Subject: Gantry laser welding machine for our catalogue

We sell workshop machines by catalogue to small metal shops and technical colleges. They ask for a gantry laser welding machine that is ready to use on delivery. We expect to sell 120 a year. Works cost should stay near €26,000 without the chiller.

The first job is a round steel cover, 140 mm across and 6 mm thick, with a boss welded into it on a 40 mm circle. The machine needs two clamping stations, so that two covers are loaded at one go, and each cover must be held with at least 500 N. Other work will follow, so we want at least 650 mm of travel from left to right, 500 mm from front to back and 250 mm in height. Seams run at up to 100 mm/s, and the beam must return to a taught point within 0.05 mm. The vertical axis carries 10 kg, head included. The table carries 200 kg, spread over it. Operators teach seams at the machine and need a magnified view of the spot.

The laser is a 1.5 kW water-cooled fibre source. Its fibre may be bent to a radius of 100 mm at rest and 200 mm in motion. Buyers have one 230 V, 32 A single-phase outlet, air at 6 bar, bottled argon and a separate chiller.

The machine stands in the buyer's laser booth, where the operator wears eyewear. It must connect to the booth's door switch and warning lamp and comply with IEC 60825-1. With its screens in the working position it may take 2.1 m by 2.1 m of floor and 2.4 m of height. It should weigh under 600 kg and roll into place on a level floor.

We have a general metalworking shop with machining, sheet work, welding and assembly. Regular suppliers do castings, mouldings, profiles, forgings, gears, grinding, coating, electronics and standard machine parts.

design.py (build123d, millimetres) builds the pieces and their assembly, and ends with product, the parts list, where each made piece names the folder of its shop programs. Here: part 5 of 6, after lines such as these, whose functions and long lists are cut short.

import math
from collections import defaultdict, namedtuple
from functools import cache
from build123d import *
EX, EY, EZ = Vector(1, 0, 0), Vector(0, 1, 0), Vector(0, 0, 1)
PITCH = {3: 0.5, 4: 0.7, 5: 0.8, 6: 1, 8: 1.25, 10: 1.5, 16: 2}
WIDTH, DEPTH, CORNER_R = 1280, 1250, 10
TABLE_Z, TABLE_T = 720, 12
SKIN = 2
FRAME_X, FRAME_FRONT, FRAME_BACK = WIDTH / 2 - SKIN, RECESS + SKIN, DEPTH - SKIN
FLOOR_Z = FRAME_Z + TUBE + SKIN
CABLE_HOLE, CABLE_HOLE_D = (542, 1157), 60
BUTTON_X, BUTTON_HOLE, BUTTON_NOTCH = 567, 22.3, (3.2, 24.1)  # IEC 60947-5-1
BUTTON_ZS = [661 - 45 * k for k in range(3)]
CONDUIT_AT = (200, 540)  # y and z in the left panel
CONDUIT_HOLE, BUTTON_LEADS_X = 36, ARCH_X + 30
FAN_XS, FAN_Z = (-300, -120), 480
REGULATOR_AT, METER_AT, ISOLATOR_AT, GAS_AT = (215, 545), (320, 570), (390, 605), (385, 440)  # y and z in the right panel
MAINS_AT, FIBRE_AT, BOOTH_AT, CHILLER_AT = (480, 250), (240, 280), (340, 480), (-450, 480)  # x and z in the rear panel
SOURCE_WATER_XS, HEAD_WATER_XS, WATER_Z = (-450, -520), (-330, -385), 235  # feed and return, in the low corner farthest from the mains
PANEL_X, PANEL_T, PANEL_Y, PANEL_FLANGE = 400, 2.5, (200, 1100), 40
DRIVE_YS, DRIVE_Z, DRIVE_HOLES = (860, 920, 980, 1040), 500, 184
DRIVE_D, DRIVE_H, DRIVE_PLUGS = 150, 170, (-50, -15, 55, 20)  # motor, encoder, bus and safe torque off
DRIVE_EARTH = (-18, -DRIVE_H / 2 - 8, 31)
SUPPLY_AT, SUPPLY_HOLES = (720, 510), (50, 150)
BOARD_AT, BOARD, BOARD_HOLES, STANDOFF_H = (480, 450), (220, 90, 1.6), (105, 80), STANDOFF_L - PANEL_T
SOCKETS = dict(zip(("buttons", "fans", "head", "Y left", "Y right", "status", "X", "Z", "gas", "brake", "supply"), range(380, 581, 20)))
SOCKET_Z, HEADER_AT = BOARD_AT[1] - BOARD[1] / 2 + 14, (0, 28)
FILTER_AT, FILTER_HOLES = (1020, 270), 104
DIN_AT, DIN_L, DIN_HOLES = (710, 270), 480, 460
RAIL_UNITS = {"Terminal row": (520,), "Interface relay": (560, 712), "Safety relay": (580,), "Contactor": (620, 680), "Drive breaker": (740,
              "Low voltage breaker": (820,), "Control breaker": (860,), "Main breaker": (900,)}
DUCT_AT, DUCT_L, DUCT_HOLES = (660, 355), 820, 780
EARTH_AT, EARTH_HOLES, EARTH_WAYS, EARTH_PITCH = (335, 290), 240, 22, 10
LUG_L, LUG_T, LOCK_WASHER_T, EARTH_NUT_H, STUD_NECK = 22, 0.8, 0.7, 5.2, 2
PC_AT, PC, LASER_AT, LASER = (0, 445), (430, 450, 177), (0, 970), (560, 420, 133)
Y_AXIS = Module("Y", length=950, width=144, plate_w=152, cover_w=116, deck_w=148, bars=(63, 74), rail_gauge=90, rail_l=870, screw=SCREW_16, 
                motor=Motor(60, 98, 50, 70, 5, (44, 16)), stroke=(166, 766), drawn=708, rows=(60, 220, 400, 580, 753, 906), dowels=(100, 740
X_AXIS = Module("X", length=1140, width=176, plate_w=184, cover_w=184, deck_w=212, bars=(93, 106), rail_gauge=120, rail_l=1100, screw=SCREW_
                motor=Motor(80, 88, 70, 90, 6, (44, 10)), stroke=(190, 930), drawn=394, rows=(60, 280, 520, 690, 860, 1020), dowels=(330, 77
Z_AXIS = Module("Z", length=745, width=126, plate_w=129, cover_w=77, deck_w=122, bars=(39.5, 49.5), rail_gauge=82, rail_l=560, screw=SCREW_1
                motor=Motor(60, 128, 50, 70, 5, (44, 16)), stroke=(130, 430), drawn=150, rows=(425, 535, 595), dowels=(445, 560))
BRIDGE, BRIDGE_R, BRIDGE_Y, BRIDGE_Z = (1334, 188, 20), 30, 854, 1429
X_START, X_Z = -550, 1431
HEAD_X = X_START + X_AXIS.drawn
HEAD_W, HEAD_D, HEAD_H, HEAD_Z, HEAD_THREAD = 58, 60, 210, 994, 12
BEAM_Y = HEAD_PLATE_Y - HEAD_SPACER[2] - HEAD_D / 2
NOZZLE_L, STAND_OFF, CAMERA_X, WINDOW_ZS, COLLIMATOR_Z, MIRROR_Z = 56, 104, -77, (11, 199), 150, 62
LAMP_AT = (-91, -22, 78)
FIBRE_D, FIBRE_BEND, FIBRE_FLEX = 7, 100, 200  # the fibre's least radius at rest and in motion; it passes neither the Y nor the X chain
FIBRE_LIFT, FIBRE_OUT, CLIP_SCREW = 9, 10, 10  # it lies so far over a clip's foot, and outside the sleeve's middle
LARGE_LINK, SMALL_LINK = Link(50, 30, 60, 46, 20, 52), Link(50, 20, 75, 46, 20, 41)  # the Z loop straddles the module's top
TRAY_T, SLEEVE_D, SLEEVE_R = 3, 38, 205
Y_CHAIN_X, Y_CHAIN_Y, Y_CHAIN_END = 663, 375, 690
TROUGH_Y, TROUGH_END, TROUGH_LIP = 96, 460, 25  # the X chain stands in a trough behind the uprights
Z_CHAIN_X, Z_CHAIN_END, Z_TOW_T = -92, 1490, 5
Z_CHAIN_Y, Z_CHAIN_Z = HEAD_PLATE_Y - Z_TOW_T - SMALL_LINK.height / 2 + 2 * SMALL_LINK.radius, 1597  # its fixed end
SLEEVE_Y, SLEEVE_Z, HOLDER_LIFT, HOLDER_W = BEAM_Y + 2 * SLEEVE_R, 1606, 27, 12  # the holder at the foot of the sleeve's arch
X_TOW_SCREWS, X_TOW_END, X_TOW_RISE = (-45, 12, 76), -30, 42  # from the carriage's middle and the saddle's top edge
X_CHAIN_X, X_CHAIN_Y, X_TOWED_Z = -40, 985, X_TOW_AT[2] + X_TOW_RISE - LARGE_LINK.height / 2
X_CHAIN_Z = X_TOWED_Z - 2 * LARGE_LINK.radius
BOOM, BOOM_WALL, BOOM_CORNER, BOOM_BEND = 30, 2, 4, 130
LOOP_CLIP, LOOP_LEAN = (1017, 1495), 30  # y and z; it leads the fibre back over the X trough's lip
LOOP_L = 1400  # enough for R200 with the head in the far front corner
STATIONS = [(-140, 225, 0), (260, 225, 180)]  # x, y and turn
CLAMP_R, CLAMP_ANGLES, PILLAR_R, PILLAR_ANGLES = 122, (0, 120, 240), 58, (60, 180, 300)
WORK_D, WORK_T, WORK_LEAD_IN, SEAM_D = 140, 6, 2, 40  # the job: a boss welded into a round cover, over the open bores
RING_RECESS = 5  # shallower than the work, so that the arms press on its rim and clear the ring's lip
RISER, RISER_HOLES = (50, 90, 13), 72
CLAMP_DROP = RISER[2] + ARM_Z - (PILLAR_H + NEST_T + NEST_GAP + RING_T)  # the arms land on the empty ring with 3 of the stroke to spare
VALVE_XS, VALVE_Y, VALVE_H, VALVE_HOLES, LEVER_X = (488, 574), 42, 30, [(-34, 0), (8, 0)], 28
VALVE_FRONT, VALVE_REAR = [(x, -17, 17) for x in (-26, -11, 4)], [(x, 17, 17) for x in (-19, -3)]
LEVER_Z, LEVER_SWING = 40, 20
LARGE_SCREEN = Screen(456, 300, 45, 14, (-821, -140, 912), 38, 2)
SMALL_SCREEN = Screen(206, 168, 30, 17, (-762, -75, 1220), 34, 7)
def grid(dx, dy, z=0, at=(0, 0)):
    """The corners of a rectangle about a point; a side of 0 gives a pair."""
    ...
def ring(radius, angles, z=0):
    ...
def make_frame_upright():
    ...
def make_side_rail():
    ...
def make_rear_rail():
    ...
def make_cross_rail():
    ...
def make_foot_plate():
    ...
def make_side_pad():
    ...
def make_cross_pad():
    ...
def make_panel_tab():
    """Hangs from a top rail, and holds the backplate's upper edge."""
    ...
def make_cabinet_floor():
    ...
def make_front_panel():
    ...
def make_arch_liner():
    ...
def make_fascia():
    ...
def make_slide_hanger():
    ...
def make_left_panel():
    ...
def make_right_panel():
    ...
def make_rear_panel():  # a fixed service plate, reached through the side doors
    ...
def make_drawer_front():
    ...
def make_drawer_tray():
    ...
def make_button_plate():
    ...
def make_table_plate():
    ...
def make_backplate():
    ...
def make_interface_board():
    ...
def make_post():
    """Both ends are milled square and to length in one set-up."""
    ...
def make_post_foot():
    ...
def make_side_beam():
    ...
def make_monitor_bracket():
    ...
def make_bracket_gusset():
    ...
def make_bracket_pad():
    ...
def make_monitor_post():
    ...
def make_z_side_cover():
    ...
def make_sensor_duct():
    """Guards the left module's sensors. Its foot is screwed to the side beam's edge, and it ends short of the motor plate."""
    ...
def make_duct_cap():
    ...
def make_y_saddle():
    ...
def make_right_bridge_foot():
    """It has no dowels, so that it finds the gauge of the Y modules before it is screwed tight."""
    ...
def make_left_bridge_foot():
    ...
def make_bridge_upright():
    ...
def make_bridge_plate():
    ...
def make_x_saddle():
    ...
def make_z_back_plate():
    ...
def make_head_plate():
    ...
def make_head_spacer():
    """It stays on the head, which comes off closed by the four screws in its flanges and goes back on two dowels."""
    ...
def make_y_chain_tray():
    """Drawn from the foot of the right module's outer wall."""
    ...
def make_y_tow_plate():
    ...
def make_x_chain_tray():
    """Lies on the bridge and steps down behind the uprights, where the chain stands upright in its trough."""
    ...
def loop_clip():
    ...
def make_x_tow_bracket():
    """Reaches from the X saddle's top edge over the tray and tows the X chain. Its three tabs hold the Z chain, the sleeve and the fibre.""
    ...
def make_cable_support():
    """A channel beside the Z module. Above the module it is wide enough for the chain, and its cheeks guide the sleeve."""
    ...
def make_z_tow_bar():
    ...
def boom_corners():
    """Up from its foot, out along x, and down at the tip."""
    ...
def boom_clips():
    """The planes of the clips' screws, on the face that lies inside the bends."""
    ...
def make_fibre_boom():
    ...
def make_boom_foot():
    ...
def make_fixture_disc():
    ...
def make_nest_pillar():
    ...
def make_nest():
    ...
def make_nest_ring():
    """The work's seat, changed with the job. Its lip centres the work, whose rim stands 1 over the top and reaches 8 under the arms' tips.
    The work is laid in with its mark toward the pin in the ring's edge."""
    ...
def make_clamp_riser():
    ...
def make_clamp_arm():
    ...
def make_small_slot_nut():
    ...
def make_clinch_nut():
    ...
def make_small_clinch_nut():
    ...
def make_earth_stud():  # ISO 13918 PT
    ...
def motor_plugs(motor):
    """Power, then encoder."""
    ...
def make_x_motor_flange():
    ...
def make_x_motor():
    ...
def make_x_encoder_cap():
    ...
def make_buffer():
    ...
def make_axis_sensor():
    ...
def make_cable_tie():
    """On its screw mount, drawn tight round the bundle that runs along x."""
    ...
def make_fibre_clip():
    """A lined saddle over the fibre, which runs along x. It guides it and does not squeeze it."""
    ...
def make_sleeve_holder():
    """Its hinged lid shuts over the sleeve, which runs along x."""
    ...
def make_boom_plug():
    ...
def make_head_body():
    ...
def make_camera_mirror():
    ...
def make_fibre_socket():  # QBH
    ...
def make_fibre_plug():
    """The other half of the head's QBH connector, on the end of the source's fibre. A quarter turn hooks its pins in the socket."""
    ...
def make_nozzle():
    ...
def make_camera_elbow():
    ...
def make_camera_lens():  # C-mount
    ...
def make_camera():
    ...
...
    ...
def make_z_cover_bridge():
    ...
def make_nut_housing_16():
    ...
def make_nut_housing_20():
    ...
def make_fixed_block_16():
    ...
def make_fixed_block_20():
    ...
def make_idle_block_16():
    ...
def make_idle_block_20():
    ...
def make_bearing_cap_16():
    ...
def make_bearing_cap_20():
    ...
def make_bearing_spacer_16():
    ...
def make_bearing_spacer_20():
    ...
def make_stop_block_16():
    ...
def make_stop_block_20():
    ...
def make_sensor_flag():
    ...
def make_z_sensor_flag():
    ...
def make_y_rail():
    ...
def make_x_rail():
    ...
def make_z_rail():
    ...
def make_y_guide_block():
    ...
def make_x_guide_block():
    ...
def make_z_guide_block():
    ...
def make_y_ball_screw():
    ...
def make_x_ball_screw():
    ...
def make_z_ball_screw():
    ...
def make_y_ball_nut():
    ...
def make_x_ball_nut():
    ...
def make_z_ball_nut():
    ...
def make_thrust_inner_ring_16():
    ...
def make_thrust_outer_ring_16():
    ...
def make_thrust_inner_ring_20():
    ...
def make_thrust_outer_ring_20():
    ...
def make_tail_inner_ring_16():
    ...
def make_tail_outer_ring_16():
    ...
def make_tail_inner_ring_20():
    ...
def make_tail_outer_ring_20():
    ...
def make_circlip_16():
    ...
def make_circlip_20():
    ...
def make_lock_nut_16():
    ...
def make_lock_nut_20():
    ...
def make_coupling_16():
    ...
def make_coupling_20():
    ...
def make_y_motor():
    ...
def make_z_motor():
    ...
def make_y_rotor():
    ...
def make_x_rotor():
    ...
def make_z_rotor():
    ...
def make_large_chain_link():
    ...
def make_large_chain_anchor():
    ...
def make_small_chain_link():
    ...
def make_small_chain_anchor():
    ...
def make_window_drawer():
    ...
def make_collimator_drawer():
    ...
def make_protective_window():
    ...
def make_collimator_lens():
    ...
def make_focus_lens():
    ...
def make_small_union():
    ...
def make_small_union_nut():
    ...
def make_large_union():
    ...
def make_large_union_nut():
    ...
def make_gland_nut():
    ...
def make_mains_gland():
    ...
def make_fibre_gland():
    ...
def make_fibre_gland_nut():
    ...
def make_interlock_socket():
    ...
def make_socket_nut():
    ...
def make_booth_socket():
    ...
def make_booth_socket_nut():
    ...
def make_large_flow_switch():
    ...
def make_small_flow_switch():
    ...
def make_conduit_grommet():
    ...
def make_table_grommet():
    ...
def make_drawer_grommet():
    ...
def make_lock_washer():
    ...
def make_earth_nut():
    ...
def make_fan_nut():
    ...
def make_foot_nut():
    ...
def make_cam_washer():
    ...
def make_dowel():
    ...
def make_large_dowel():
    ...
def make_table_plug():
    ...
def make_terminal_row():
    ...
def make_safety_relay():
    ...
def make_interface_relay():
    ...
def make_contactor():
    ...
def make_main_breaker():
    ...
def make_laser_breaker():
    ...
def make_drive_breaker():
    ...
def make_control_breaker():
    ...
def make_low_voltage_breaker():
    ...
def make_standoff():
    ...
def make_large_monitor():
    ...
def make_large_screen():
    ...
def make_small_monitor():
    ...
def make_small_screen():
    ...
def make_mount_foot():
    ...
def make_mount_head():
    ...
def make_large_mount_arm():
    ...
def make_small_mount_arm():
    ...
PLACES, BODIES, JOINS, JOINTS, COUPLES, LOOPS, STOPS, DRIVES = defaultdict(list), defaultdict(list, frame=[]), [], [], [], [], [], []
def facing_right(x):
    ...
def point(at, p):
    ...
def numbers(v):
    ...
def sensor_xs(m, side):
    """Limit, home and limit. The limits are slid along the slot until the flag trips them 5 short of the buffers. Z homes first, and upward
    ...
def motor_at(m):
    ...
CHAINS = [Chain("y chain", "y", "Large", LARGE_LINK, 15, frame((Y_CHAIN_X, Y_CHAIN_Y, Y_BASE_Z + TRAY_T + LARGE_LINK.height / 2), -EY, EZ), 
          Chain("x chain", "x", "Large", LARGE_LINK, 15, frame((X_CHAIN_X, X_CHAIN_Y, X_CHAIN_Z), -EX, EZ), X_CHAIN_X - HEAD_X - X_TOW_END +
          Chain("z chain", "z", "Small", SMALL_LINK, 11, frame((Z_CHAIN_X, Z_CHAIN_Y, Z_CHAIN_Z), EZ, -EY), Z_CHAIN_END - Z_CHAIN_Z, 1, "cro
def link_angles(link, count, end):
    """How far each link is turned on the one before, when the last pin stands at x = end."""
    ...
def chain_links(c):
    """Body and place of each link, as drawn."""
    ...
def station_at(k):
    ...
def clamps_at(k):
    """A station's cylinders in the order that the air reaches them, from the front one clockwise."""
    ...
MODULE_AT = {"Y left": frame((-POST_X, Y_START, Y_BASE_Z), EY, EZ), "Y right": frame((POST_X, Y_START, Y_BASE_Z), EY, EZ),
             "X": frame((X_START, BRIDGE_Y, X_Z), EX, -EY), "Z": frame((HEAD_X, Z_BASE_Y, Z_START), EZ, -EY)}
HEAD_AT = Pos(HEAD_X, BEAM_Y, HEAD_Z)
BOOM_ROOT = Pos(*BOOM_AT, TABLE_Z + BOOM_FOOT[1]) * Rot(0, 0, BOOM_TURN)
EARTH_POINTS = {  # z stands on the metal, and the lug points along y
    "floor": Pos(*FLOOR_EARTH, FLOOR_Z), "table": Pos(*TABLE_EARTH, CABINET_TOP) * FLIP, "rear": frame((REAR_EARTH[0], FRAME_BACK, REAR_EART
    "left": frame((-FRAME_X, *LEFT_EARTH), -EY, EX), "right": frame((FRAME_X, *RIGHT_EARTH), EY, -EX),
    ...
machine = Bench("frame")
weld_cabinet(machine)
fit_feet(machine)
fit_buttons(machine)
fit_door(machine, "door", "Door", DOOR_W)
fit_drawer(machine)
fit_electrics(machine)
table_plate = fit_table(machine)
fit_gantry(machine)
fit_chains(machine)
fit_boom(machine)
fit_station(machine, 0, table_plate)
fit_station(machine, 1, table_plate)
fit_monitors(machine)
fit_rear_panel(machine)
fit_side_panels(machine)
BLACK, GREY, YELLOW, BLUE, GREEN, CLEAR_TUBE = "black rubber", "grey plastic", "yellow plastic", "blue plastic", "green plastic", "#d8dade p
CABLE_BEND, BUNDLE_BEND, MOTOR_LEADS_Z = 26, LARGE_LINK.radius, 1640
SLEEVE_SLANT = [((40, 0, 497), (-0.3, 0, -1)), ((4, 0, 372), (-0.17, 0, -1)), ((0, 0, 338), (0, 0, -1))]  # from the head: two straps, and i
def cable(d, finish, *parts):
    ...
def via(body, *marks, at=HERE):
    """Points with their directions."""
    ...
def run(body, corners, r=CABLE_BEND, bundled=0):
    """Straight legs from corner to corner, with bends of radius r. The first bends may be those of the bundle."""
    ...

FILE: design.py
def beside(corners, shift):
    """The corners of a run that keeps its distance from another."""
    spots = [Vector(*c) for c in corners]
    ways = [(b - a).normalized() for a, b in zip(spots, spots[1:])]
    out = [spots[0] + shift]
    for p, u, v in zip(spots[1:], ways, ways[1:] + ways[-1:]):
        out.append(out[-1] + u * ((p - out[-1]).dot(u + v) / u.dot(u + v)))
    return out


def along_chain(c, across, inward):
    return [mark for body, at in chain_links(c) for mark in via(body, ((c.link.pitch / 2, across, inward), EX), at=at)]


def lane(column, row):
    """One of the twelve places in the bundle: to the right and up in the Y chain's lower run. Two earth leads lie between them."""
    return 8.6 * (column - 1.5), 7.2 * (row - 1)


def under_table(right, up, z):
    return CABLE_HOLE[0] + right, CABLE_HOLE[1] + up, z


def to_bridge(start, right, up, r=CABLE_BEND):
    """From the cabinet up behind the right rear post, and through the Y chain."""
    (x, y), z = CABLE_HOLE, CHAINS[0].at.position.Z
    riser = beside([(x, y, 620), (x, y, 800), (Y_CHAIN_X, y, 1050), (Y_CHAIN_X, y, z), (Y_CHAIN_X, Y_CHAIN_Y + 20, z)], Vector(right, up, 0))
    return run("frame", [*start, riser[0]], r)[:-1] + run("frame", riser, BUNDLE_BEND) + along_chain(CHAINS[0], right, up)


def behind_bridge(right, up):
    """From the Y chain's towed end round the bridge's end, and up into the X trough."""
    z, x = CHAINS[0].at.position.Z + 2 * LARGE_LINK.radius, BRIDGE[0] / 2 + 24
    return beside([(Y_CHAIN_X, 745, z), (Y_CHAIN_X, 776, z), (x, 838, z), (x, X_CHAIN_Y, z), (TROUGH_END + 120, X_CHAIN_Y, z),
                   (TROUGH_END + 40, X_CHAIN_Y, X_CHAIN_Z), (X_CHAIN_X + 20, X_CHAIN_Y, X_CHAIN_Z)], Vector(right, 0, -up))


def over_bracket(right, up):
    """From the X chain's towed end up, and forward over the tow bracket."""
    x, y = HEAD_X + 26, X_CHAIN_Y
    return beside([(HEAD_X + X_TOW_END, y, X_TOWED_Z), (x, y, X_TOWED_Z), (x, y, MOTOR_LEADS_Z), (x, 880, MOTOR_LEADS_Z)], Vector(0, right, up))


def to_cross_slide(start, right, up, onward, r=CABLE_BEND):
    """On through the X chain, and from its towed end through the corners of onward."""
    return (to_bridge(start, right, up, r) + run("bridge", behind_bridge(right, up), BUNDLE_BEND) + along_chain(CHAINS[1], -right, -up)
            + run("cross slide", onward, r))


def from_drive(k, plug, x, y):
    """From a drive's plug along the right side to the foot of the riser."""
    z, side = DRIVE_Z + DRIVE_PLUGS[plug], 592 + 8 * (3 - k)
    return [(PANEL_X + DRIVE_D + 12, DRIVE_YS[k], z), (side, DRIVE_YS[k], z), (side, 1090, z), (x, y, z)]

def from_board(socket, x, y):
    """From a socket of the interface board through the duct, and out at its rear end."""
    height, z = PANEL_X + 18, DUCT_AT[1]
    return [(height, SOCKETS[socket], SOCKET_Z), (height, SOCKETS[socket], z), (height, 1110, z), (x, y, z)]


def motor_plug(title, m, plug):
    return point(MODULE_AT[title] * motor_at(m), motor_plugs(m.motor)[plug])


def sensor_lead(title, m, side, k, end):
    return point(MODULE_AT[title], (sensor_xs(m, side)[k] + 6 * end, side * (m.width / 2 + 6), 30))


def wire_axes():
    # Each sensor has its own three cores; a module's leads are drawn as one harness from sensor to sensor
    for title, m, side, body in (("Y left", Y_AXIS, 1, "frame"), ("Y right", Y_AXIS, -1, "frame"), ("X", X_AXIS, 1, "bridge"), ("Z", Z_AXIS, -1, "cross slide")):
        for k in (0, 1):
            cable(4, BLACK, run(body, [sensor_lead(title, m, side, k, 1), sensor_lead(title, m, side, k + 1, -1)]))
    for k, (title, s) in enumerate((("Y left", -1), ("Y right", 1))):
        def crossing(x, y, z):
            return [(x, y, z), (-x, y, z)] if s < 0 else []
        for plug, d in enumerate((7, 6)):
            end, x, y = motor_plug(title, Y_AXIS, plug), CABLE_HOLE[0] - 6 + 12 * plug, CABLE_HOLE[1] + 18 * s
            cable(d, BLACK, run("frame", [*from_drive(k, plug, x, y), *crossing(x, y, 600 + 10 * plug), (s * x, y, 770), (s * x + 33 * (1 - s), y, 880), (end.X, end.Y, 1100), end]))
        end, x, y = sensor_lead(title, Y_AXIS, -s, 2, 1), CABLE_HOLE[0], CABLE_HOLE[1] - 18 * s
        cable(4, BLACK, run("frame", [*from_board(title, x, y), *crossing(x, y, 620), (s * x, y, 800), (end.X, y, 1100), (end.X, y, end.Z), end]))
    for plug, d in enumerate((7, 6)):
        right, up = lane(3, plug)
        end, way = motor_plug("X", X_AXIS, plug), behind_bridge(right, up)[:2]
        cable(d, BLACK, to_bridge(from_drive(2, plug, *under_table(right, up, 0)[:2]), right, up),
              run("bridge", [*way, (end.X, end.Y, way[-1].Z), end]))
        right, up = lane(2, plug)
        end = motor_plug("Z", Z_AXIS, plug)
        cable(d, BLACK, to_cross_slide(from_drive(3, plug, *under_table(right, up, 0)[:2]), right, up, [*over_bracket(right, up), (end.X, 800, end.Z), end]))
    right, up = lane(3, 2)
    end, way = sensor_lead("X", X_AXIS, 1, 2, 1), behind_bridge(right, up)[:3]
    (x, _, z), flute = way[-1], (BRIDGE_Y - 8, X_Z + 34)  # along the motor's upper rear corner
    cable(4, BLACK, to_bridge(from_board("X", *under_table(right, up, 0)[:2]), right, up),
          run("bridge", [*way, (x, 884, z), (x, 884, flute[1]), (x, *flute), (650, *flute), (608, end.Y, end.Z + 6), (560, end.Y, end.Z), end], 16, bundled=2))
    right, up = lane(2, 2)
    end = sensor_lead("Z", Z_AXIS, -1, 2, 1)
    cable(4, BLACK, to_cross_slide(from_board("Z", *under_table(right, up, 0)[:2]), right, up, [*over_bracket(right, up), (-126, 752, 1595), (-86, 752, 1595), (-86, end.Y, 1595), (end.X, end.Y, 1500), end], 14))


def over_the_top(right, back):
    """The zipped sleeve arches from its holder over the Z chain, under the tips of the support's cheeks, and slants to the head."""
    x, r = Z_CHAIN_X + right, SLEEVE_R + back
    foot = via("cross slide", *[((x, SLEEVE_Y + back, SLEEVE_Z + s * HOLDER_W / 2), EZ) for s in (-1, 0)])
    crown = [((x, BEAM_Y + SLEEVE_R + u, SLEEVE_Z + v), (0, -v, u)) for u, v, _ in ring(r, (45, 90, 135))]
    arch = via("head", *crown, ((x - 4, BEAM_Y - back, SLEEVE_Z), (-0.06, 0, -1)))
    return foot + arch + via("head", *[((u + right, v - back, w), way) for (u, v, w), way in SLEEVE_SLANT], at=HEAD_AT)


def lay_fibre():
    """Out through the rear panel, up the boom, through the hanging loop to the cross slide, and up into the sleeve."""
    (x, z), behind = FIBRE_AT, DEPTH + 35 + FIBRE_BEND
    root, knee, tip, _ = (point(BOOM_ROOT, p) for p in beside(boom_corners(), Vector(BOOM / 2 + FIBRE_LIFT, CLIP_SCREW, 0)))
    hung, clip, lean = Vector(tip.X, tip.Y, point(BOOM_ROOT, boom_clips()[-1].origin).Z), Vector(Z_CHAIN_X, *LOOP_CLIP), math.radians(LOOP_LEAN)
    plumb = clip + Vector(0, 1 - math.cos(lean), -math.sin(lean)) * FIBRE_FLEX
    mouth = Vector(Z_CHAIN_X, SLEEVE_Y + FIBRE_OUT, SLEEVE_Z)
    bend = clip - loop_clip().x_dir * (clip.Y - mouth.Y) / math.sin(lean)
    span = Vector(plumb.X - hung.X, plumb.Y - hung.Y)
    low = (hung.Z + plumb.Z + math.pi * span.length / 2 + lean * FIBRE_FLEX - LOOP_L) / 2
    middle = Vector(hung.X, hung.Y, low) + span / 2
    bow = [(middle - span * u / 2 - EZ * span.length * v / 2, span * v - EZ * span.length * u) for u, v, _ in ring(1, (0, 90, 180))]
    cable(FIBRE_D, YELLOW,
          run("frame", [(x, LASER_AT[1] + LASER[1] / 2, z), (x, behind, z), (root.X, DEPTH + 50, 600), (root.X, root.Y, 900), knee, tip, hung], FIBRE_BEND),
          via("frame", *bow[:2]), via("cross slide", bow[2], (plumb, EZ)), run("cross slide", [clip, bend, mouth], FIBRE_BEND)[:-1],
          over_the_top(0, FIBRE_OUT)[:-2], via("head", ((0, 0, HEAD_H + 104), -EZ), at=HEAD_AT))


def wire_head():
    cable(SLEEVE_D, "#77787c plastic", over_the_top(0, 0))
    for spot, way in SLEEVE_SLANT[:2]:
        cable(SLEEVE_D + 2, BLACK, via("head", *[(Vector(spot) + Vector(way) * shift, way) for shift in (-2.5, 2.5)], at=HEAD_AT))
    pc, panel, floor, (feed, drain) = PC_AT[1] + PC[1] / 2, FRAME_BACK, FLOOR_Z + 4, HEAD_WATER_XS
    lines = [  # diameter, finish, lane, place in the sleeve, start in the cabinet, end on the head; the water runs along the floor, without a joint
        (6, CLEAR_TUBE, (0, 0), (9, 3), [(feed, panel - 14, WATER_Z), (feed, 1196, WATER_Z), (-240, 1196, floor), (470, 1196, floor)],
         [((42, 6, 270), (0.5, 0, -1)), ((74, 14, 206), -EZ), ((43, 14, 178), -EX)]),
        (6, CLEAR_TUBE, (0, 2), (9, -5), [(drain, panel - 46, WATER_Z), (drain, 1160, WATER_Z), (-290, 1206, floor), (470, 1206, floor)],
         [((52, 14, 265), (0.6, 0, -1)), ((86, 14, 192), -EZ), ((43, 14, 160), -EX)]),
        (6, CLEAR_TUBE, (1, 0), (0, -8), [(FRAME_X - 46, *GAS_AT), (555, *GAS_AT), (555, GAS_AT[0], floor)],
         [((44, 30, 240), (0.4, 0.1, -1)), ((84, 44, 90), -EZ), ((30, 72, -16), (-1, 0, -0.1)), ((0, 34, -16), -EY)]),
        (5, BLACK, (1, 1), (-8, 0), [(150, pc, 350), (150, CABLE_HOLE[1], 350)],
         [((-45, 0, 305), (-1, 0, -0.6)), ((CAMERA_X - 12, 0, 233), -EZ)])]
    for d, finish, place, (across, back), start, end in lines:
        right, up = lane(*place)
        towed = over_bracket(right, up)[0]
        x, y = Z_CHAIN_X + across, SLEEVE_Y + back
        rise = [towed, towed + EX * 32, (x, y, towed.Z), (x, y, SLEEVE_Z)]
        cable(d, finish, to_cross_slide([*start, under_table(right, up, start[-1][2])], right, up, rise)[:-1], over_the_top(across, back), via("head", *end, at=HEAD_AT))
    right, up = lane(1, 2)  # 24 V for camera and lamp, inside the Z chain
    x, way, dip = Z_CHAIN_X + 12, over_bracket(right, up), Z_CHAIN_Z - 40
    rise = [*way, (way[-1].X, Z_CHAIN_Y, way[-1].Z), (way[-1].X, Z_CHAIN_Y, dip), (x, Z_CHAIN_Y, dip), (x, Z_CHAIN_Y, Z_CHAIN_Z)]
    cable(4, BLACK, to_cross_slide(from_board("head", *under_table(right, up, 0)[:2]), right, up, rise),
          along_chain(CHAINS[2], -12, 0), via("head", ((20, 40, 340), (-1, -0.4, -1)), ((-40, 22, 295), (-1, -0.5, -1)), ((CAMERA_X + 14, 0, 233), -EZ), at=HEAD_AT))
    # The lamp's lead branches off at the camera's supply plug.
    cable(3, BLACK, via("head", ((CAMERA_X + 18, 0, 226), EX), ((-42, -4, 208), -EZ), ((-40, -18, 160), -EZ), ((-52, -30, 100), (-0.4, 0, -1)), ((LAMP_AT[0] + 7, -32, 80), -EX), at=HEAD_AT))


def wire_cabinet():
    duct, gear = DUCT_AT[1], DIN_AT[1] + 40
    (terminals,), (cooling, brake), (relay,), (k1, k2), (drives,), (source,), (low,), (control,), (main,) = RAIL_UNITS.values()
    supply, drive = (SUPPLY_AT[0], SUPPLY_AT[1] - POWER_SUPPLY_ENCLOSED_L / 2), DRIVE_Z - DRIVE_H / 2
    links = [  # both ends, height over the backplate, diameter; a pair of cores is one line, and ends at the face that looks to the duct
        ((FILTER_AT[0], FILTER_AT[1] + 28), (main, gear), 30, 8), ((main, gear), (k2, gear), 40, 8), ((k2, gear), (k1, gear), 50, 8),
        ((k1, gear), (source, gear), 30, 8), ((k1, gear), (drives, gear), 20, 8), ((drives, gear), (terminals + 20, gear), 26, 7),
        *[((terminals, gear), (y, drive), 12 + 6 * k, 6) for k, y in enumerate(DRIVE_YS)],
        ((main, gear), (control, gear), 18, 6), ((control, gear), (supply[0] - 40, supply[1]), 12, 5), ((supply[0] + 20, supply[1]), (low, gear), 18, 5),
        ((low, gear), (SOCKETS["supply"], SOCKET_Z), 18, 4), ((low, gear), (relay, gear), 12, 4), ((relay, gear), (k1, gear), 40, 4), ((relay, gear), (k2, gear), 20, 4),
        ((SOCKETS["brake"], SOCKET_Z), (k1 - 20, gear), 18, 4), ((k1 + 20, gear), (k2, gear), 12, 4), ((k2, gear), (brake + 5, gear), 30, 4),
        ((brake + 5, gear), (DRIVE_YS[3] - 18, drive), 18, 4), ((DRIVE_YS[3] - 18, drive), (brake + 5, gear), 44, 4),
        ((low, gear), (cooling, gear), 24, 4), ((relay + 3, gear), (cooling - 3, gear), 50, 4),
        *[((y, gear), (SOCKETS["status"], SOCKET_Z), 18, 4) for y in (relay, cooling, brake + 5)]]
    for (y0, z0), (y1, z1), height, d in links:
        cable(d, GREY, run("frame", [(PANEL_X + height, y, z) for y, z in ((y0, z0), (y0, duct), (y1, duct), (y1, z1))], 3.2 * d))

    def leaving(y, z, height, end):
        return [(PANEL_X + height, y, z), (PANEL_X + height, y, duct), (PANEL_X + height, end, duct)]
    laser, pc = LASER[0] / 2, PC_AT[1] + PC[1] / 2
    (y, z), (gland, low_z), x, half, floor = ISOLATOR_AT, MAINS_AT, WIDTH / 2 - 37, ROTARY_CAM_SWITCH_B / 2, FLOOR_Z + 7
    cable(12, BLACK, run("frame", [(gland, DEPTH + 28, low_z), (gland, 1130, low_z), (510, 1000, floor), (510, y + 70, floor), (x, y + 70, 300), (x, y + 70, z), (x, y + half, z)], 38))
    cable(12, BLACK, run("frame", [(x, y - half, z), (x, y - 70, z), (x, y - 70, 300), (490, y - 70, floor), (490, 1110, floor),
                                   (PANEL_X + 25, 1110, FILTER_AT[1]), (PANEL_X + 25, FILTER_AT[0] + 43, FILTER_AT[1])], 38))
    cable(7, GREY, run("frame", [*leaving(source, gear, 26, 1125), (340, 1125, duct), (340, 1125, 240), (laser, 1125, 240)], 22))
    cable(4, GREY, run("frame", [*leaving(cooling, gear, 44, 1140), (320, 1140, duct), (320, 1140, 265), (laser, 1140, 265)], 14))
    pins, reeds = DEPTH - 14, [(x, FRAME_BACK - 16, WATER_Z + 30) for _, x in (SOURCE_WATER_XS, HEAD_WATER_XS)]
    for start, (x, z), y in ((relay, BOOTH_AT, 1215), (cooling, CHILLER_AT, 1210)):
        cable(4, GREY, run("frame", [*leaving(start, gear, 36, y), (x, y, duct), (x, y, z), (x, pins, z)], 14))
    (x, z), (large, small) = BOOTH_AT, (Vector(p) for p in reeds)
    cable(4, GREY, run("frame", [(180, LASER_AT[1] + LASER[1] / 2, 300), (180, 1202, 300), (x - 4, 1202, z), (x - 4, pins, z)], 14))
    # Start, from the control box outside the booth
    cable(4, GREY, run("frame", [*leaving(SOCKETS["buttons"], SOCKET_Z, 24, 1205), (x + 4, 1205, duct), (x + 4, 1205, z), (x + 4, pins, z)], 14))
    x, z = CHILLER_AT
    cable(4, GREY, run("frame", [(x - 4, pins, z), (x - 4, 1215, z), large + (-5, 0, 50), large - EX * 5], 14))
    cable(4, GREY, run("frame", [large + EX * 5, large + (5, 0, 40), small + EZ * 40, small], 14))
    cable(5, GREY, run("frame", [*leaving(control, gear, 34, 1115), (190, 1115, duct), (190, pc, duct)], 16))
    cable(5, GREY, run("frame", [(60, pc, 300), (60, LASER_AT[1] - LASER[1] / 2, 312)]))
    bus, torque_off = ([(PANEL_X + DRIVE_D + 12, y, DRIVE_Z + z) for y in DRIVE_YS] for z in DRIVE_PLUGS[2:])
    for plugs, finish in ((bus, BLUE), (torque_off, GREY)):
        for (x, y0, z), (_, y1, _) in zip(plugs, plugs[1:]):
            cable(5, finish, run("frame", [(x, y0, z - 6), (x + 24, y0, z - 6), (x + 24, y1, z + 6), (x, y1, z + 6)], 16))
    x, y, z = torque_off[0]
    cable(5, GREY, run("frame", [*leaving(relay, gear, 32, y - 60), (PANEL_X + 32, y - 60, z + 6), (x + 24, y - 60, z + 6), (x + 24, y, z + 6), (x, y, z + 6)], 16))
    x, y, z = bus[-1]
    cable(5, BLUE, run("frame", [(x, y, z - 6), (x + 24, y, z - 6), (x + 24, 1112, z - 6), (110, 1112, z - 6), (110, 730, 350), (110, pc, 350)], 16))
    y, z = (at + shift for at, shift in zip(BOARD_AT, HEADER_AT))
    cable(6, GREY, run("frame", [(PANEL_X + 18, y, z), (PANEL_X + 18, y, 540), (PANEL_X + 18, 175, 540), (300, 175, 540), (300, 400, 330), (PC[0] / 2, 400, 330)], 20))
    for k, z in enumerate(BUTTON_ZS):  # stop and key go to the safety relay; pause to the board. A loop in the leg lets the plate come out
        start = leaving(relay, gear, 26 + 12 * k, 200) if k < 2 else leaving(SOCKETS["buttons"], SOCKET_Z, 18, 200)
        x = BUTTON_LEADS_X + 4.5 * (k - 2)
        cable(4, GREY, run("frame", [*start, (x, 150, duct), (x, 75, duct), (x, 75, 240), (x, 30, 240), (x, 30, 400), (BUTTON_X, 80, 440), (BUTTON_X, 80, z), (BUTTON_X, SKIN + 46, z)], 14))
    x, y, z = FRAME_X - 16, GAS_AT[0] - 12, GAS_AT[1] + 35
    cable(4, GREY, run("frame", [*leaving(SOCKETS["gas"], SOCKET_Z, 18, 225), (x, 225, z), (x, y, z)], 14))
    for x in FAN_XS:
        for pole, finish in ((-1, "red plastic"), (1, "black plastic")):
            end = (x + pole * FAN_WIRE / 2, FRAME_BACK - 1, FAN_Z - FAN_S / 2 - 12)
            cable(FAN_WIRE, finish, run("frame", [*leaving(SOCKETS["fans"] + 1.75 * pole, SOCKET_Z, 18 + pole, 1236 + pole), (end[0], 1236 + pole, duct), end], 14))
    for x, port, y in zip(SOURCE_WATER_XS, (14, 46), (1130, 1090)):  # 12 l/min from the chiller
        cable(12, BLUE, run("frame", [(x, FRAME_BACK - port, WATER_Z), (x, y, WATER_Z), (-laser, y, WATER_Z)], 45))
    x, (y, z) = WIDTH / 2, METER_AT
    cable(6, CLEAR_TUBE, run("frame", [(x + 42, y, z + 42), (x + 66, y, z + 42), (x + 66, *GAS_AT), (x + 16, *GAS_AT)], 20))
    cable(4, BLACK, via("drawer", ((0, 137.5, 650), EY), ((0, 270, 660), EY), ((0, 295, 660), EY), ((0, 325, 625), -EZ)),
          via("frame", ((-120, 420, 430), (0, 1, -0.3)), ((-60, 705, 385), (0, 0.3, -1)), ((-60, pc, 345), -EY)))


def wire_earths():
    """A lead of its own from the earth bar to each unit on the mains, to each panel and door, to the table and to each link that carries a motor."""
    x, (middle, z), duct, low = PANEL_X + 10, EARTH_AT, DUCT_AT[1], FLOOR_Z + 4

    def lug(name, on_stud=False):
        return point(EARTH_POINTS[name], (0, LUG_L, 3 + (STUD_NECK + EARTH_NUT_H if on_stud else 0)))

    def lead(way, to_z, *to_y):
        """From a way of the bar up into the duct or down to the floor, and on along the backplate."""
        y = middle + earth_way(way)
        return [(x, y, z + math.copysign(6, to_z - z)), *[(x, end, to_z) for end in (y, *to_y)]]
    floor, rear, left, right = (lug(name, True) for name in ("floor", "rear", "left", "right"))
    table, source, computer, bridge, cross = map(lug, ("table", "Laser source", "Computer", "bridge", "cross slide"))
    drives = [point(facing_right(PANEL_X) * Pos(y, DRIVE_Z), DRIVE_EARTH) for y in DRIVE_YS]
    for corners in ([*lead(20, 222, FILTER_AT[0]), (x, FILTER_AT[0], FILTER_AT[1] - 28)],
                    [*lead(18, 217, 1150), (355, 1150, 217), (355, source.Y, source.Z), source],
                    [*lead(16, 212, 1130), (372, 1130, 212), (372, computer.Y, 212), (372, computer.Y, computer.Z), computer],
                    [*lead(5, duct, SUPPLY_AT[0] - 20), (x, SUPPLY_AT[0] - 20, SUPPLY_AT[1] - POWER_SUPPLY_ENCLOSED_L / 2)],
                    *[[*lead(15 + 2 * k, duct, p.Y - 100), (p.X, p.Y, duct), p] for k, p in enumerate(drives)],
                    [*lead(3, floor.Z), floor + EY * 38, floor],
                    [*lead(11, table.Z), table],
                    [*lead(14, 207, 1180), (x, 1180, duct - 15), (rear.X, rear.Y, duct - 15), rear],
                    [*lead(1, 215), (x, left.Y, low), (left.X, left.Y, low), left],
                    [*lead(12, 225), (right.X, right.Y, 225), right]):
        cable(4, GREEN, run("frame", corners, 13))
    for name, corners in (("door", [*lead(0, 225), (x, 170, low + 6), (280, 170, low)]), ("left door", [*lead(2, 208), (x, 178, low), (-560, 178, low), (-560, 420, low)]),
                          ("right door", [*lead(13, 215), (570, 400, 215), (570, 980, low)])):
        slack = point(EARTH_POINTS[name], (-30, 135, 56))
        cable(4, GREEN, run("frame", corners, 13), via("frame", (slack, EZ)), via(name, (lug(name, True), EZ)))
    for way, name, s in ((8, "Y left", -1), (10, "Y right", 1)):
        end, u, v = lug(name), CABLE_HOLE[0] + 20 * s, CABLE_HOLE[1]
        crossing = [(u, v, 590), (-u, v, 590)] if s < 0 else []
        cable(4, GREEN, run("frame", [*lead(way, 200 + 2 * s, v), (u, v, 200 + 2 * s), *crossing, (s * u, v, 770), (end.X, end.Y, 1100), end], 13))
    place = lane(1.5, 0.5)
    way = behind_bridge(*place)[:3]
    cable(4, GREEN, to_bridge([*lead(7, duct, 1110), under_table(*place, duct)], *place, 13),
          run("bridge", [*way, (way[-1].X, 935, way[-1].Z), (way[-1].X, 935, bridge.Z), (way[-1].X, bridge.Y, bridge.Z), bridge], bundled=2))
    place = lane(1.5, 1.5)
    cable(4, GREEN, to_cross_slide([*lead(9, duct, 1110), under_table(*place, duct)], *place, [*over_bracket(*place), (-120, 800, cross.Z), (-120, cross.Y, cross.Z), cross], 13))


def wire_monitors():
    def conduit(up):
        return via("frame", ((-610, CONDUIT_AT[0], CONDUIT_AT[1] + up), -EX), ((-655, CONDUIT_AT[0], CONDUIT_AT[1] + up), -EX),
                   ((-765, 60, 594 + up), (-0.6, -0.8, 0.35)), ((-850, -100, 700 + up), (-0.35, -0.5, 0.8)))
    cable(28, "black plastic", conduit(0))
    pc = PC_AT[1] + PC[1] / 2
    leads = [(LARGE_SCREEN, "large monitor", -100, 1.2, (54, 32)), (LARGE_SCREEN, "large monitor", -60, 0.7, (46, 6)), (SMALL_SCREEN, "small monitor", -90, -0.2, None)]
    for k, (s, body, x, lean, hood) in enumerate(leads):
        up = 8 * (k - 1)
        inside = run("frame", [(-120 - 25 * k, pc, 350), (-120 - 25 * k, 715, 350), (-480, 715, 400), (-480, CONDUIT_AT[0], CONDUIT_AT[1] + up), (-560, CONDUIT_AT[0], CONDUIT_AT[1] + up)])
        climb = via("frame", ((-836, -132, 728), (1, -0.4, 0.1)), ((-800, -118, 736), (0.6, 0.8, 0.3)), ((-790, -55, 790), EZ),
                    ((-790, -48, 900), EZ), ((-850, -95, 1080), (-0.2, -0.4, 1))) if s is SMALL_SCREEN else []
        socket, way = Vector(x, -s.height / 2, -10), Vector(-lean, 1, 0).normalized()
        cable(6, BLACK, inside, conduit(up), climb, via(body, (socket, way), at=screen_at(s)))
        if hood:  # ferrite bead or plug
            cable(14, BLACK, via(body, *[(socket - way * back, way) for back in hood], at=screen_at(s)))


def pipe_clamps():
    for k, valve in enumerate(VALVE_XS):
        at, up = Pos(valve, VALVE_Y, TABLE_Z), 7 * k - 3.5
        y, z = REGULATOR_AT
        feed = via("frame", ((WIDTH / 2 + 24, y - 38, z + up), -EY))
        port = point(at, VALVE_FRONT[1]) - EY * 19
        loop = via("frame", (((759, 690)[k], 60, 644), (0, -0.7, 1)), ((640, -30 + 10 * k, 712), (-1, -0.2, 0.35)), ((port.X + 30, -24, 734), (-1, 0, 0.1)), (port, EY))
        cable(6, CLEAR_TUBE, feed, loop)
        for line in (0, 1):
            ports = [station_at(k) * clamp * clamp_port(line) for clamp in clamps_at(k)]
            start = point(at, VALVE_REAR[line]) + EY * 19
            over = [((430, 100 + 8 * line, 741), (-1, -0.3, 0)), ((260, 48 + 8 * line, 738), -EX), ((-20, 62 + 8 * line, 738), -EX)] if k == 0 else [((500, 135 + 8 * line, 742), -EX)]
            cable(6, CLEAR_TUBE, via("frame", (start, EY), *over), via("frame", ((17, 0, 15), -EX), at=ports[0]))
            into_tee, into_last = [((17, 0, 15), -EX)], [[((26, -6, 42), -EX), ((12, -34, 46), (-0.5, 1, 0))][line], ((0, 0, 19), -EZ)]
            for clamp, here, there, end in zip(clamps_at(k), ports, ports[1:], (into_tee, into_last)):
                sag = station_at(k) * clamp * Pos(-CLAMP_R, 0, -RISER[2]) * Rot(0, 0, -60)
                cable(6, CLEAR_TUBE, via("frame", ((-17, 0, 15), -EX), at=here), via("frame", ((160 + 8 * line, 0, 10 + 22 * line), -EY), at=sag), via("frame", *end, at=there))


wire_axes()
lay_fibre()
wire_head()
wire_cabinet()
wire_earths()
wire_monitors()
pipe_clamps()


# ---------------------------------------------------------------- A welding cycle

def pose(x, y, z):
    """The axes that bring the beam to x, y with the focus z above the nest rings, and the chains' links with them."""
    move = {"x": x - HEAD_X, "y": y - BEAM_Y, "z": z}
    for c in CHAINS:
        drawn, now = (link_angles(c.link, c.count, c.end + c.sense * shift) for shift in (0, move[c.axis]))
        move.update({f"{c.name} {k}": now[k] - drawn[k] for k in range(1, c.count - 1)})
    return {name: round(value, 3) for name, value in move.items()}


def welding_cycle():
    """At each station: clamp, come down, weld a ring seam, lift."""
    steps, path = [], [Vector(HEAD_X, BEAM_Y, 0)]

    def travel(to, speed):
        way = Vector(*to) - path[-1]
        parts = math.ceil(way.length / 12)
        steps.extend({"move": pose(*(path[-1] + way * (n / parts))), "seconds": round(way.length / parts / speed, 3), "steady": True} for n in range(1, parts + 1))
        path.append(Vector(*to))
    for k, (x, y, _) in enumerate(STATIONS):
        clamps = [f"clamp {3 * k + n}" for n in (1, 2, 3)]
        steps.append({"move": {f"lever {k + 1}": LEVER_SWING, **{f"{c}.turn": 90 for c in clamps}}, "seconds": 0.3})
        steps.append({"move": {f"{c}.slide": -CLAMP_DROP for c in clamps}, "seconds": 0.3})
        seam = [(x + u, y + v, WORK_T - RING_RECESS) for u, v, _ in ring(SEAM_D / 2, range(90, 451, 12))]
        travel((*seam[0][:2], 160), 300)
        travel(seam[0], 150)
        for spot in seam[1:]:
            travel(spot, 100)
    travel((*seam[0][:2], 60), 150)
    return steps


def tapped(m, spots, depth, way=-EZ, pitch=None, male=False):
    """Threads of a bought part."""
    return [{"male": male, "d": m, "pitch": pitch or PITCH[m], "from": numbers(p), "to": numbers(Vector(*p) + way * depth)} for p in spots]


def stud(m, start, depth, pitch=None):
    return tapped(m, [(0, 0, start)], depth, pitch=pitch, male=True)


def bore(m, start, depth, pitch=None):
    return tapped(m, [(0, 0, start)], depth, pitch=pitch)


def anchor_threads(link):
    return [t for s in (-1, 1) for t in tapped(3, grid(0, link.holes, s * link.height / 2, (link.pitch / 2, 0)), 3, EZ * -s)]


def made(folder, material, finish, **more):
    return {"folder": folder, "material": material, "finish": finish, **more}


def bought(name, material, finish, grams, threads=(), **more):
    return {"bought": name, "material": material, "finish": finish, "grams": grams, **({"threads": threads} if threads else {}), **more}


def copies(piece, shape):
    return [at * shape for at in PLACES[piece]]


S235, DC01, PLATE, PROFILE, SHEET = "mild steel S235", "steel DC01", "aluminium 6061-T6", "aluminium 6063-T6", "aluminium 5052-H32"
DARK, SILVER, RED, ANODISED_BLACK = "#1e2428 paint", "#cfcfcb anodised aluminium", "#9a2c3c anodised aluminium", "#14161c anodised aluminium"
RAIL = "profile rail and carriage 15, standard, {} long, 11.4 kN"
Y_SCREW = "ball screw and nut 16 x 10, thread 857 long, 10.8 kN"
X_SCREW = "ball screw and nut 20 x 10, thread 1045 long, 13 kN"
Z_SCREW = "ball screw and nut 16 x 5, thread 652 long, 13.5 kN"
Y_MOTOR = "AC servo motor 400 W, 230 V, 1.27 N m, 3000 rpm, 60 frame, 17-bit encoder"
X_MOTOR = "AC servo motor 400 W, 230 V, 1.27 N m, 3000 rpm, short 80 frame, 17-bit encoder"
Z_MOTOR = Y_MOTOR + ", spring-applied brake 24 V 1.3 N m"
LARGE_CHAIN, SMALL_CHAIN = "cable drag chain 24 x 36, R60, with tapped aluminium end links", "cable drag chain 14 x 36, R75, with tapped aluminium end links"
HEAD = "fibre laser welding head 2 kW, QBH, collimator 100, focus 200, camera port"
SOURCE = f"fibre laser source 1.5 kW, 1080 nm, water-cooled, 230 V 4.5 kW, with 5 m of armoured fibre for R{FIBRE_BEND} at rest and R{FIBRE_FLEX} in motion"
CLAMP = "pneumatic swing clamp cylinder, bore 25, stroke 30, 90 degrees, 6 bar"
VALVE = "hand lever valve 5/2 with detent, 8 bar"
UNION, GLAND = "push-in bulkhead union M{} x 1, {} mm tube", "cable gland M25 with lock nut"
FIBRE_GLAND, SOCKET = "split cable gland M32 with lock nut, insert for 7 mm", "keyed circular panel socket M16, 6 poles, 24 V 4 A"
BOOTH_SOCKET = "keyed circular panel socket M16, 12 poles, 24 V 3 A"
FLOW_SWITCH = "water flow switch, reed contact 24 V 0.5 A, opens under {} l/min, {} mm push-in"
FOOT, CASTOR = "levelling foot M16 x 100, base 100, with pad", "swivel castor, 115 high, 75 x 32 nylon wheel, 300 kg"
HINGE, LATCH = "concealed pin hinge 40, weld-on leaf", "flush cabinet cam lock 32 x 122 with keys"
SLIDE = "ball-bearing drawer slide 35 x 310, travel 240, 25 kg, with hold-in detent"
STOP_BUTTON = "emergency stop button 22 mm, 40 mm head, twist release, 2 NC"
KEY_SWITCH, PUSH_BUTTON = "panel key switch 22 mm, 2 positions, maintained, 1 NO", "industrial push button 22 mm, momentary, flush, 1 NO"
ISOLATOR, BREAKER = "main switch 32 A, 2 positions 0-1, 3-pole, plate 64 x 64, takes a padlock at 0, shrouded terminals", "circuit breaker, 2 poles, 230 V, C{}"
SUPPLY = "enclosed power supply 24 V 350 W, 14.6 A, 215 x 115 x 30"
FITTING = "push-in pneumatic fitting M5, 6 mm tube, straight, 10 bar"
FAN = "axial fan 120 x 120 x 25, 24 V, 135 m3/h"
LARGE_MONITOR, SMALL_MONITOR, MOUNT = "LCD monitor 19 inch, 12 V 20 W", "LCD monitor 8 inch, 12 V 6 W", "monitor arm with three torque hinges (swing, swivel, tilt), VESA 75, 8 kg"

if __name__ == "__main__":
    assembly = Compound(children=[
        *copies("Frame upright", make_frame_upright()),  # Frame upright
        *copies("Side rail", make_side_rail()),  # Side rail
        *copies("Rear rail", make_rear_rail()),  # Rear rail
        *copies("Cross rail", make_cross_rail()),  # Cross rail
        *copies("Foot plate", make_foot_plate()),  # Foot plate
        *copies("Side pad", make_side_pad()),  # Side pad
        *copies("Cross pad", make_cross_pad()),  # Cross pad
        *copies("Bracket pad", make_bracket_pad()),  # Bracket pad
        *copies("Panel tab", make_panel_tab()),  # Panel tab
        *copies("Slide hanger", make_slide_hanger()),  # Slide hanger
        *copies("Cabinet floor", make_cabinet_floor()),  # Cabinet floor
        *copies("Front panel", make_front_panel()),  # Front panel
        *copies("Arch liner", make_arch_liner()),  # Arch liner
        *copies("Fascia", make_fascia()),  # Fascia
        *copies("Left panel", make_left_panel()),  # Left panel
        *copies("Right panel", make_right_panel()),  # Right panel
        *copies("Rear panel", make_rear_panel()),  # Rear panel
        *copies("Door", make_door()),  # Door
        *copies("Side door", make_side_door()),  # Side door
        *copies("Drawer front", make_drawer_front()),  # Drawer front
        *copies("Drawer tray", make_drawer_tray()),  # Drawer tray
        *copies("Button plate", make_button_plate()),  # Button plate
        *copies("Table plate", make_table_plate()),  # Table plate
        *copies("Backplate", make_backplate()),  # Backplate
        *copies("Interface board", make_interface_board()),  # Interface board
        *copies("Post", make_post()),  # Post
        *copies("Post foot", make_post_foot()),  # Post foot
        *copies("Side beam", make_side_beam()),  # Side beam
        *copies("Monitor bracket", make_monitor_bracket()),  # Monitor bracket
        *copies("Bracket gusset", make_bracket_gusset()),  # Bracket gusset
        *copies("Monitor post", make_monitor_post()),  # Monitor post
        *copies("Y base", make_y_base()),  # Y base
        *copies("X base", make_x_base()),  # X base
        *copies("Z base", make_z_base()),  # Z base
        *copies("Y cover", make_y_cover()),  # Y cover
        *copies("X cover", make_x_cover()),  # X cover
        *copies("Z cover", make_z_cover()),  # Z cover
        *copies("Y end plate", make_y_end_plate()),  # Y end plate
        *copies("X end plate", make_x_end_plate()),  # X end plate
        *copies("Z end plate", make_z_end_plate()),  # Z end plate
        *copies("Y motor plate", make_y_motor_plate()),  # Y motor plate
        *copies("X motor plate", make_x_motor_plate()),  # X motor plate
        *copies("Z motor plate", make_z_motor_plate()),  # Z motor plate
        *copies("Y carriage", make_y_carriage()),  # Y carriage
        *copies("X carriage", make_x_carriage()),  # X carriage
        *copies("Z carriage", make_z_carriage()),  # Z carriage
        *copies("Z side cover", make_z_side_cover()),  # Z side cover
        *copies("Cover bar", make_cover_bar()),  # Cover bar
        *copies("Z cover bridge", make_z_cover_bridge()),  # Z cover bridge
        *copies("Nut housing 16", make_nut_housing_16()),  # Nut housing 16
        *copies("Nut housing 20", make_nut_housing_20()),  # Nut housing 20
        *copies("Fixed block 16", make_fixed_block_16()),  # Fixed block 16

        *copies("Fixed block 20", make_fixed_block_20()),  # Fixed block 20
        *copies("Idle block 16", make_idle_block_16()),  # Idle block 16
        *copies("Idle block 20", make_idle_block_20()),  # Idle block 20
        *copies("Bearing cap 16", make_bearing_cap_16()),  # Bearing cap 16
        *copies("Bearing cap 20", make_bearing_cap_20()),  # Bearing cap 20
        *copies("Bearing spacer 16", make_bearing_spacer_16()),  # Bearing spacer 16
        *copies("Bearing spacer 20", make_bearing_spacer_20()),  # Bearing spacer 20
        *copies("Stop block 16", make_stop_block_16()),  # Stop block 16
        *copies("Stop block 20", make_stop_block_20()),  # Stop block 20
        *copies("Sensor flag", make_sensor_flag()),  # Sensor flag
        *copies("Z sensor flag", make_z_sensor_flag()),  # Z sensor flag
        *copies("Sensor duct", make_sensor_duct()),  # Sensor duct
        *copies("Duct cap", make_duct_cap()),  # Duct cap
        *copies("Y saddle", make_y_saddle()),  # Y saddle
        *copies("Left bridge foot", make_left_bridge_foot()),  # Left bridge foot
        *copies("Right bridge foot", make_right_bridge_foot()),  # Right bridge foot
        *copies("Bridge upright", make_bridge_upright()),  # Bridge upright
        *copies("Bridge plate", make_bridge_plate()),  # Bridge plate
        *copies("X saddle", make_x_saddle()),  # X saddle
        *copies("Z back plate", make_z_back_plate()),  # Z back plate
        *copies("Head plate", make_head_plate()),  # Head plate
        *copies("Head spacer", make_head_spacer()),  # Head spacer
        *copies("Y chain tray", make_y_chain_tray()),  # Y chain tray
        *copies("Y tow plate", make_y_tow_plate()),  # Y tow plate
        *copies("X chain tray", make_x_chain_tray()),  # X chain tray
        *copies("X tow bracket", make_x_tow_bracket()),  # X tow bracket
        *copies("Cable support", make_cable_support()),  # Cable support
        *copies("Z tow bar", make_z_tow_bar()),  # Z tow bar
        *copies("Fibre boom", make_fibre_boom()),  # Fibre boom
        *copies("Boom foot", make_boom_foot()),  # Boom foot
        *copies("Fixture disc", make_fixture_disc()),  # Fixture disc
        *copies("Nest pillar", make_nest_pillar()),  # Nest pillar
        *copies("Nest", make_nest()),  # Nest
        *copies("Nest ring", make_nest_ring()),  # Nest ring
        *copies("Clamp riser", make_clamp_riser()),  # Clamp riser
        *copies("Clamp arm", make_clamp_arm()),  # Clamp arm
        *copies("Y rail", make_y_rail()),  # Y rail
        *copies("X rail", make_x_rail()),  # X rail
        *copies("Z rail", make_z_rail()),  # Z rail
        *copies("Y guide block", make_y_guide_block()),  # Y guide block
        *copies("X guide block", make_x_guide_block()),  # X guide block
        *copies("Z guide block", make_z_guide_block()),  # Z guide block
        *copies("Y ball screw", make_y_ball_screw()),  # Y ball screw
        *copies("X ball screw", make_x_ball_screw()),  # X ball screw
        *copies("Z ball screw", make_z_ball_screw()),  # Z ball screw
        *copies("Y ball nut", make_y_ball_nut()),  # Y ball nut
        *copies("X ball nut", make_x_ball_nut()),  # X ball nut
        *copies("Z ball nut", make_z_ball_nut()),  # Z ball nut
        *copies("Thrust inner ring 16", make_thrust_inner_ring_16()),  # Thrust inner ring 16
        *copies("Thrust outer ring 16", make_thrust_outer_ring_16()),  # Thrust outer ring 16
        *copies("Thrust inner ring 20", make_thrust_inner_ring_20()),  # Thrust inner ring 20
        *copies("Thrust outer ring 20", make_thrust_outer_ring_20()),  # Thrust outer ring 20
        *copies("Tail inner ring 16", make_tail_inner_ring_16()),  # Tail inner ring 16
        *copies("Tail outer ring 16", make_tail_outer_ring_16()),  # Tail outer ring 16
        *copies("Tail inner ring 20", make_tail_inner_ring_20()),  # Tail inner ring 20
        *copies("Tail outer ring 20", make_tail_outer_ring_20()),  # Tail outer ring 20
        *copies("Circlip 16", make_circlip_16()),  # Circlip 16
        *copies("Circlip 20", make_circlip_20()),  # Circlip 20
        *copies("Lock nut 16", make_lock_nut_16()),  # Lock nut 16
        *copies("Lock nut 20", make_lock_nut_20()),  # Lock nut 20
        *copies("Coupling 16", make_coupling_16()),  # Coupling 16
        *copies("Coupling 20", make_coupling_20()),  # Coupling 20
        *copies("Y motor", make_y_motor()),  # Y motor
        *copies("X motor", make_x_motor()),  # X motor
        *copies("X motor flange", make_x_motor_flange()),  # X motor flange
        *copies("X encoder cap", make_x_encoder_cap()),  # X encoder cap
        *copies("Z motor", make_z_motor()),  # Z motor
        *copies("Y rotor", make_y_rotor()),  # Y rotor
        *copies("X rotor", make_x_rotor()),  # X rotor
        *copies("Z rotor", make_z_rotor()),  # Z rotor
        *copies("Buffer", make_buffer()),  # Buffer
        *copies("Axis sensor", make_axis_sensor()),  # Axis sensor
        *copies("Large chain link", make_large_chain_link()),  # Large chain link
        *copies("Large chain anchor", make_large_chain_anchor()),  # Large chain anchor
        *copies("Small chain link", make_small_chain_link()),  # Small chain link
        *copies("Small chain anchor", make_small_chain_anchor()),  # Small chain anchor
        *copies("Cable tie", make_cable_tie()),  # Cable tie
        *copies("Fibre clip", make_fibre_clip()),  # Fibre clip
        *copies("Sleeve holder", make_sleeve_holder()),  # Sleeve holder
        *copies("Boom plug", make_boom_plug()),  # Boom plug
        *copies("Head body", make_head_body()),  # Head body
        *copies("Nozzle", make_nozzle()),  # Nozzle
        *copies("Camera elbow", make_camera_elbow()),  # Camera elbow
        *copies("Fibre socket", make_fibre_socket()),  # Fibre socket
        *copies("Fibre plug", make_fibre_plug()),  # Fibre plug
        *copies("Window drawer", make_window_drawer()),  # Window drawer
        *copies("Collimator drawer", make_collimator_drawer()),  # Collimator drawer
        *copies("Protective window", make_protective_window()),  # Protective window
        *copies("Collimator lens", make_collimator_lens()),  # Collimator lens
        *copies("Focus lens", make_focus_lens()),  # Focus lens
        *copies("Camera mirror", make_camera_mirror()),  # Camera mirror
        *copies("Camera lens", make_camera_lens()),  # Camera lens
        *copies("Camera", make_camera()),  # Camera
        *copies("Gooseneck lamp", make_gooseneck_lamp()),  # Gooseneck lamp
        *copies("Clamp cylinder", make_clamp_cylinder()),  # Clamp cylinder
        *copies("Clamp rod", make_clamp_rod()),  # Clamp rod
        *copies("Air tee", make_air_tee()),  # Air tee
        *copies("Fitting body", make_push_in_fitting_body()),  # Fitting body
        *copies("Fitting collar", make_push_in_fitting_collar()),  # Fitting collar
        *copies("Silencer", make_silencer()),  # Silencer
        *copies("Valve body", make_valve_body()),  # Valve body
        *copies("Valve head", make_valve_head()),  # Valve head
        *copies("Valve lever", make_valve_lever()),  # Valve lever
        *copies("Air regulator", make_air_regulator()),  # Air regulator
        *copies("Gas valve", make_gas_valve()),  # Gas valve
        *copies("Gas flow meter", make_gas_flow_meter()),  # Gas flow meter
        *copies("Small union", make_small_union()),  # Small union
        *copies("Small union nut", make_small_union_nut()),  # Small union nut
        *copies("Large union", make_large_union()),  # Large union
        *copies("Large union nut", make_large_union_nut()),  # Large union nut
        *copies("Large flow switch", make_large_flow_switch()),  # Large flow switch
        *copies("Small flow switch", make_small_flow_switch()),  # Small flow switch
        *copies("Mains gland", make_mains_gland()),  # Mains gland
        *copies("Gland nut", make_gland_nut()),  # Gland nut
        *copies("Fibre gland", make_fibre_gland()),  # Fibre gland
        *copies("Fibre gland nut", make_fibre_gland_nut()),  # Fibre gland nut
        *copies("Interlock socket", make_interlock_socket()),  # Interlock socket
        *copies("Socket nut", make_socket_nut()),  # Socket nut
        *copies("Booth socket", make_booth_socket()),  # Booth socket
        *copies("Booth socket nut", make_booth_socket_nut()),  # Booth socket nut
        *copies("Conduit grommet", make_conduit_grommet()),  # Conduit grommet
        *copies("Table grommet", make_table_grommet()),  # Table grommet
        *copies("Drawer grommet", make_drawer_grommet()),  # Drawer grommet
        *copies("Earth stud", make_earth_stud()),  # Earth stud
        *copies("Earth lug", make_earth_lug()),  # Earth lug
        *copies("Lock washer", make_lock_washer()),  # Lock washer
        *copies("Earth nut", make_earth_nut()),  # Earth nut
        *copies("Clinch nut", make_clinch_nut()),  # Clinch nut
        *copies("Small clinch nut", make_small_clinch_nut()),  # Small clinch nut
        *copies("Table plug", make_table_plug()),  # Table plug
        *copies("Fan nut", make_fan_nut()),  # Fan nut
        *copies("Levelling foot", make_levelling_foot()),  # Levelling foot
        *copies("Foot pad", make_foot_pad()),  # Foot pad
        *copies("Foot nut", make_foot_nut()),  # Foot nut
        *copies("Castor fork", make_castor_fork()),  # Castor fork
        *copies("Castor wheel", make_castor_wheel()),  # Castor wheel
        *copies("Hinge post", make_hinge_post()),  # Hinge post
        *copies("Hinge leaf", make_hinge_leaf()),  # Hinge leaf
        *copies("Latch housing", make_latch_housing()),  # Latch housing
        *copies("Latch barrel", make_latch_barrel()),  # Latch barrel
        *copies("Latch cam", make_latch_cam()),  # Latch cam
        *copies("Cam washer", make_cam_washer()),  # Cam washer
        *copies("Door pad", make_door_pad()),  # Door pad
        *copies("Slide outer rail", make_slide_outer_rail()),  # Slide outer rail
        *copies("Slide inner rail", make_slide_inner_rail()),  # Slide inner rail
        *copies("Keyboard", make_keyboard()),  # Keyboard
        *copies("Stop barrel", make_emergency_stop_body()),  # Stop barrel
        *copies("Stop mushroom", make_emergency_stop_head()),  # Stop mushroom
        *copies("Stop nut", make_emergency_stop_nut()),  # Stop nut
        *copies("Stop contacts", make_emergency_stop_contacts()),  # Stop contacts
        *copies("Key barrel", make_key_selector_switch_head()),  # Key barrel
        *copies("Key lock", make_key_selector_switch_lock()),  # Key lock
        *copies("Key nut", make_key_selector_switch_nut()),  # Key nut
        *copies("Key contacts", make_key_selector_switch_contacts()),  # Key contacts
        *copies("Button barrel", make_industrial_push_button_barrel()),  # Button barrel
        *copies("Button cap", make_industrial_push_button_button()),  # Button cap
        *copies("Button nut", make_industrial_push_button_nut()),  # Button nut
        *copies("Button contacts", make_industrial_push_button_blocks()),  # Button contacts
        *copies("Laser source", make_laser_source()),  # Laser source
        *copies("Computer", make_computer()),  # Computer
        *copies("Servo drive", make_servo_drive()),  # Servo drive
        *copies("Power supply", make_power_supply_enclosed_supply()),  # Power supply
        *copies("Terminal cover", make_power_supply_enclosed_terminal_cover()),  # Terminal cover
        *copies("Isolator plate", make_rotary_cam_switch_plate()),  # Isolator plate
        *copies("Isolator body", make_rotary_cam_switch_body()),  # Isolator body
        *copies("Isolator knob", make_rotary_cam_switch_knob()),  # Isolator knob
        *copies("Mains filter", make_mains_filter()),  # Mains filter
        *copies("Earth bar", make_earth_bar()),  # Earth bar
        *copies("Mounting rail", make_mounting_rail()),  # Mounting rail
        *copies("Terminal row", make_terminal_row()),  # Terminal row
        *copies("Safety relay", make_safety_relay()),  # Safety relay
        *copies("Interface relay", make_interface_relay()),  # Interface relay
        *copies("Contactor", make_contactor()),  # Contactor
        *copies("Main breaker", make_main_breaker()),  # Main breaker
        *copies("Laser breaker", make_laser_breaker()),  # Laser breaker
        *copies("Drive breaker", make_drive_breaker()),  # Drive breaker
        *copies("Control breaker", make_control_breaker()),  # Control breaker
        *copies("Low voltage breaker", make_low_voltage_breaker()),  # Low voltage breaker
        *copies("Wiring duct", make_wiring_duct()),  # Wiring duct
        *copies("Standoff", make_standoff()),  # Standoff
        *copies("Fan frame", make_fan_frame()),  # Fan frame
        *copies("Fan rotor", make_fan_rotor()),  # Fan rotor
        *copies("Fan leads", make_fan_leads()),  # Fan leads
        *copies("Large monitor", make_large_monitor()),  # Large monitor
        *copies("Large screen", make_large_screen()),  # Large screen
        *copies("Small monitor", make_small_monitor()),  # Small monitor
        *copies("Small screen", make_small_screen()),  # Small screen
        *copies("Mount foot", make_mount_foot()),  # Mount foot
        *copies("Mount knuckle", make_mount_knuckle()),  # Mount knuckle
        *copies("Mount head", make_mount_head()),  # Mount head
        *copies("Large mount arm", make_large_mount_arm()),  # Large mount arm
        *copies("Small mount arm", make_small_mount_arm()),  # Small mount arm
        *copies("Slot nut", make_slot_nut_nut()),  # Slot nut
        *copies("Small slot nut", make_small_slot_nut()),  # Small slot nut
        *copies("Dowel", make_dowel()),  # Dowel
        *copies("Large dowel", make_large_dowel()),  # Large dowel
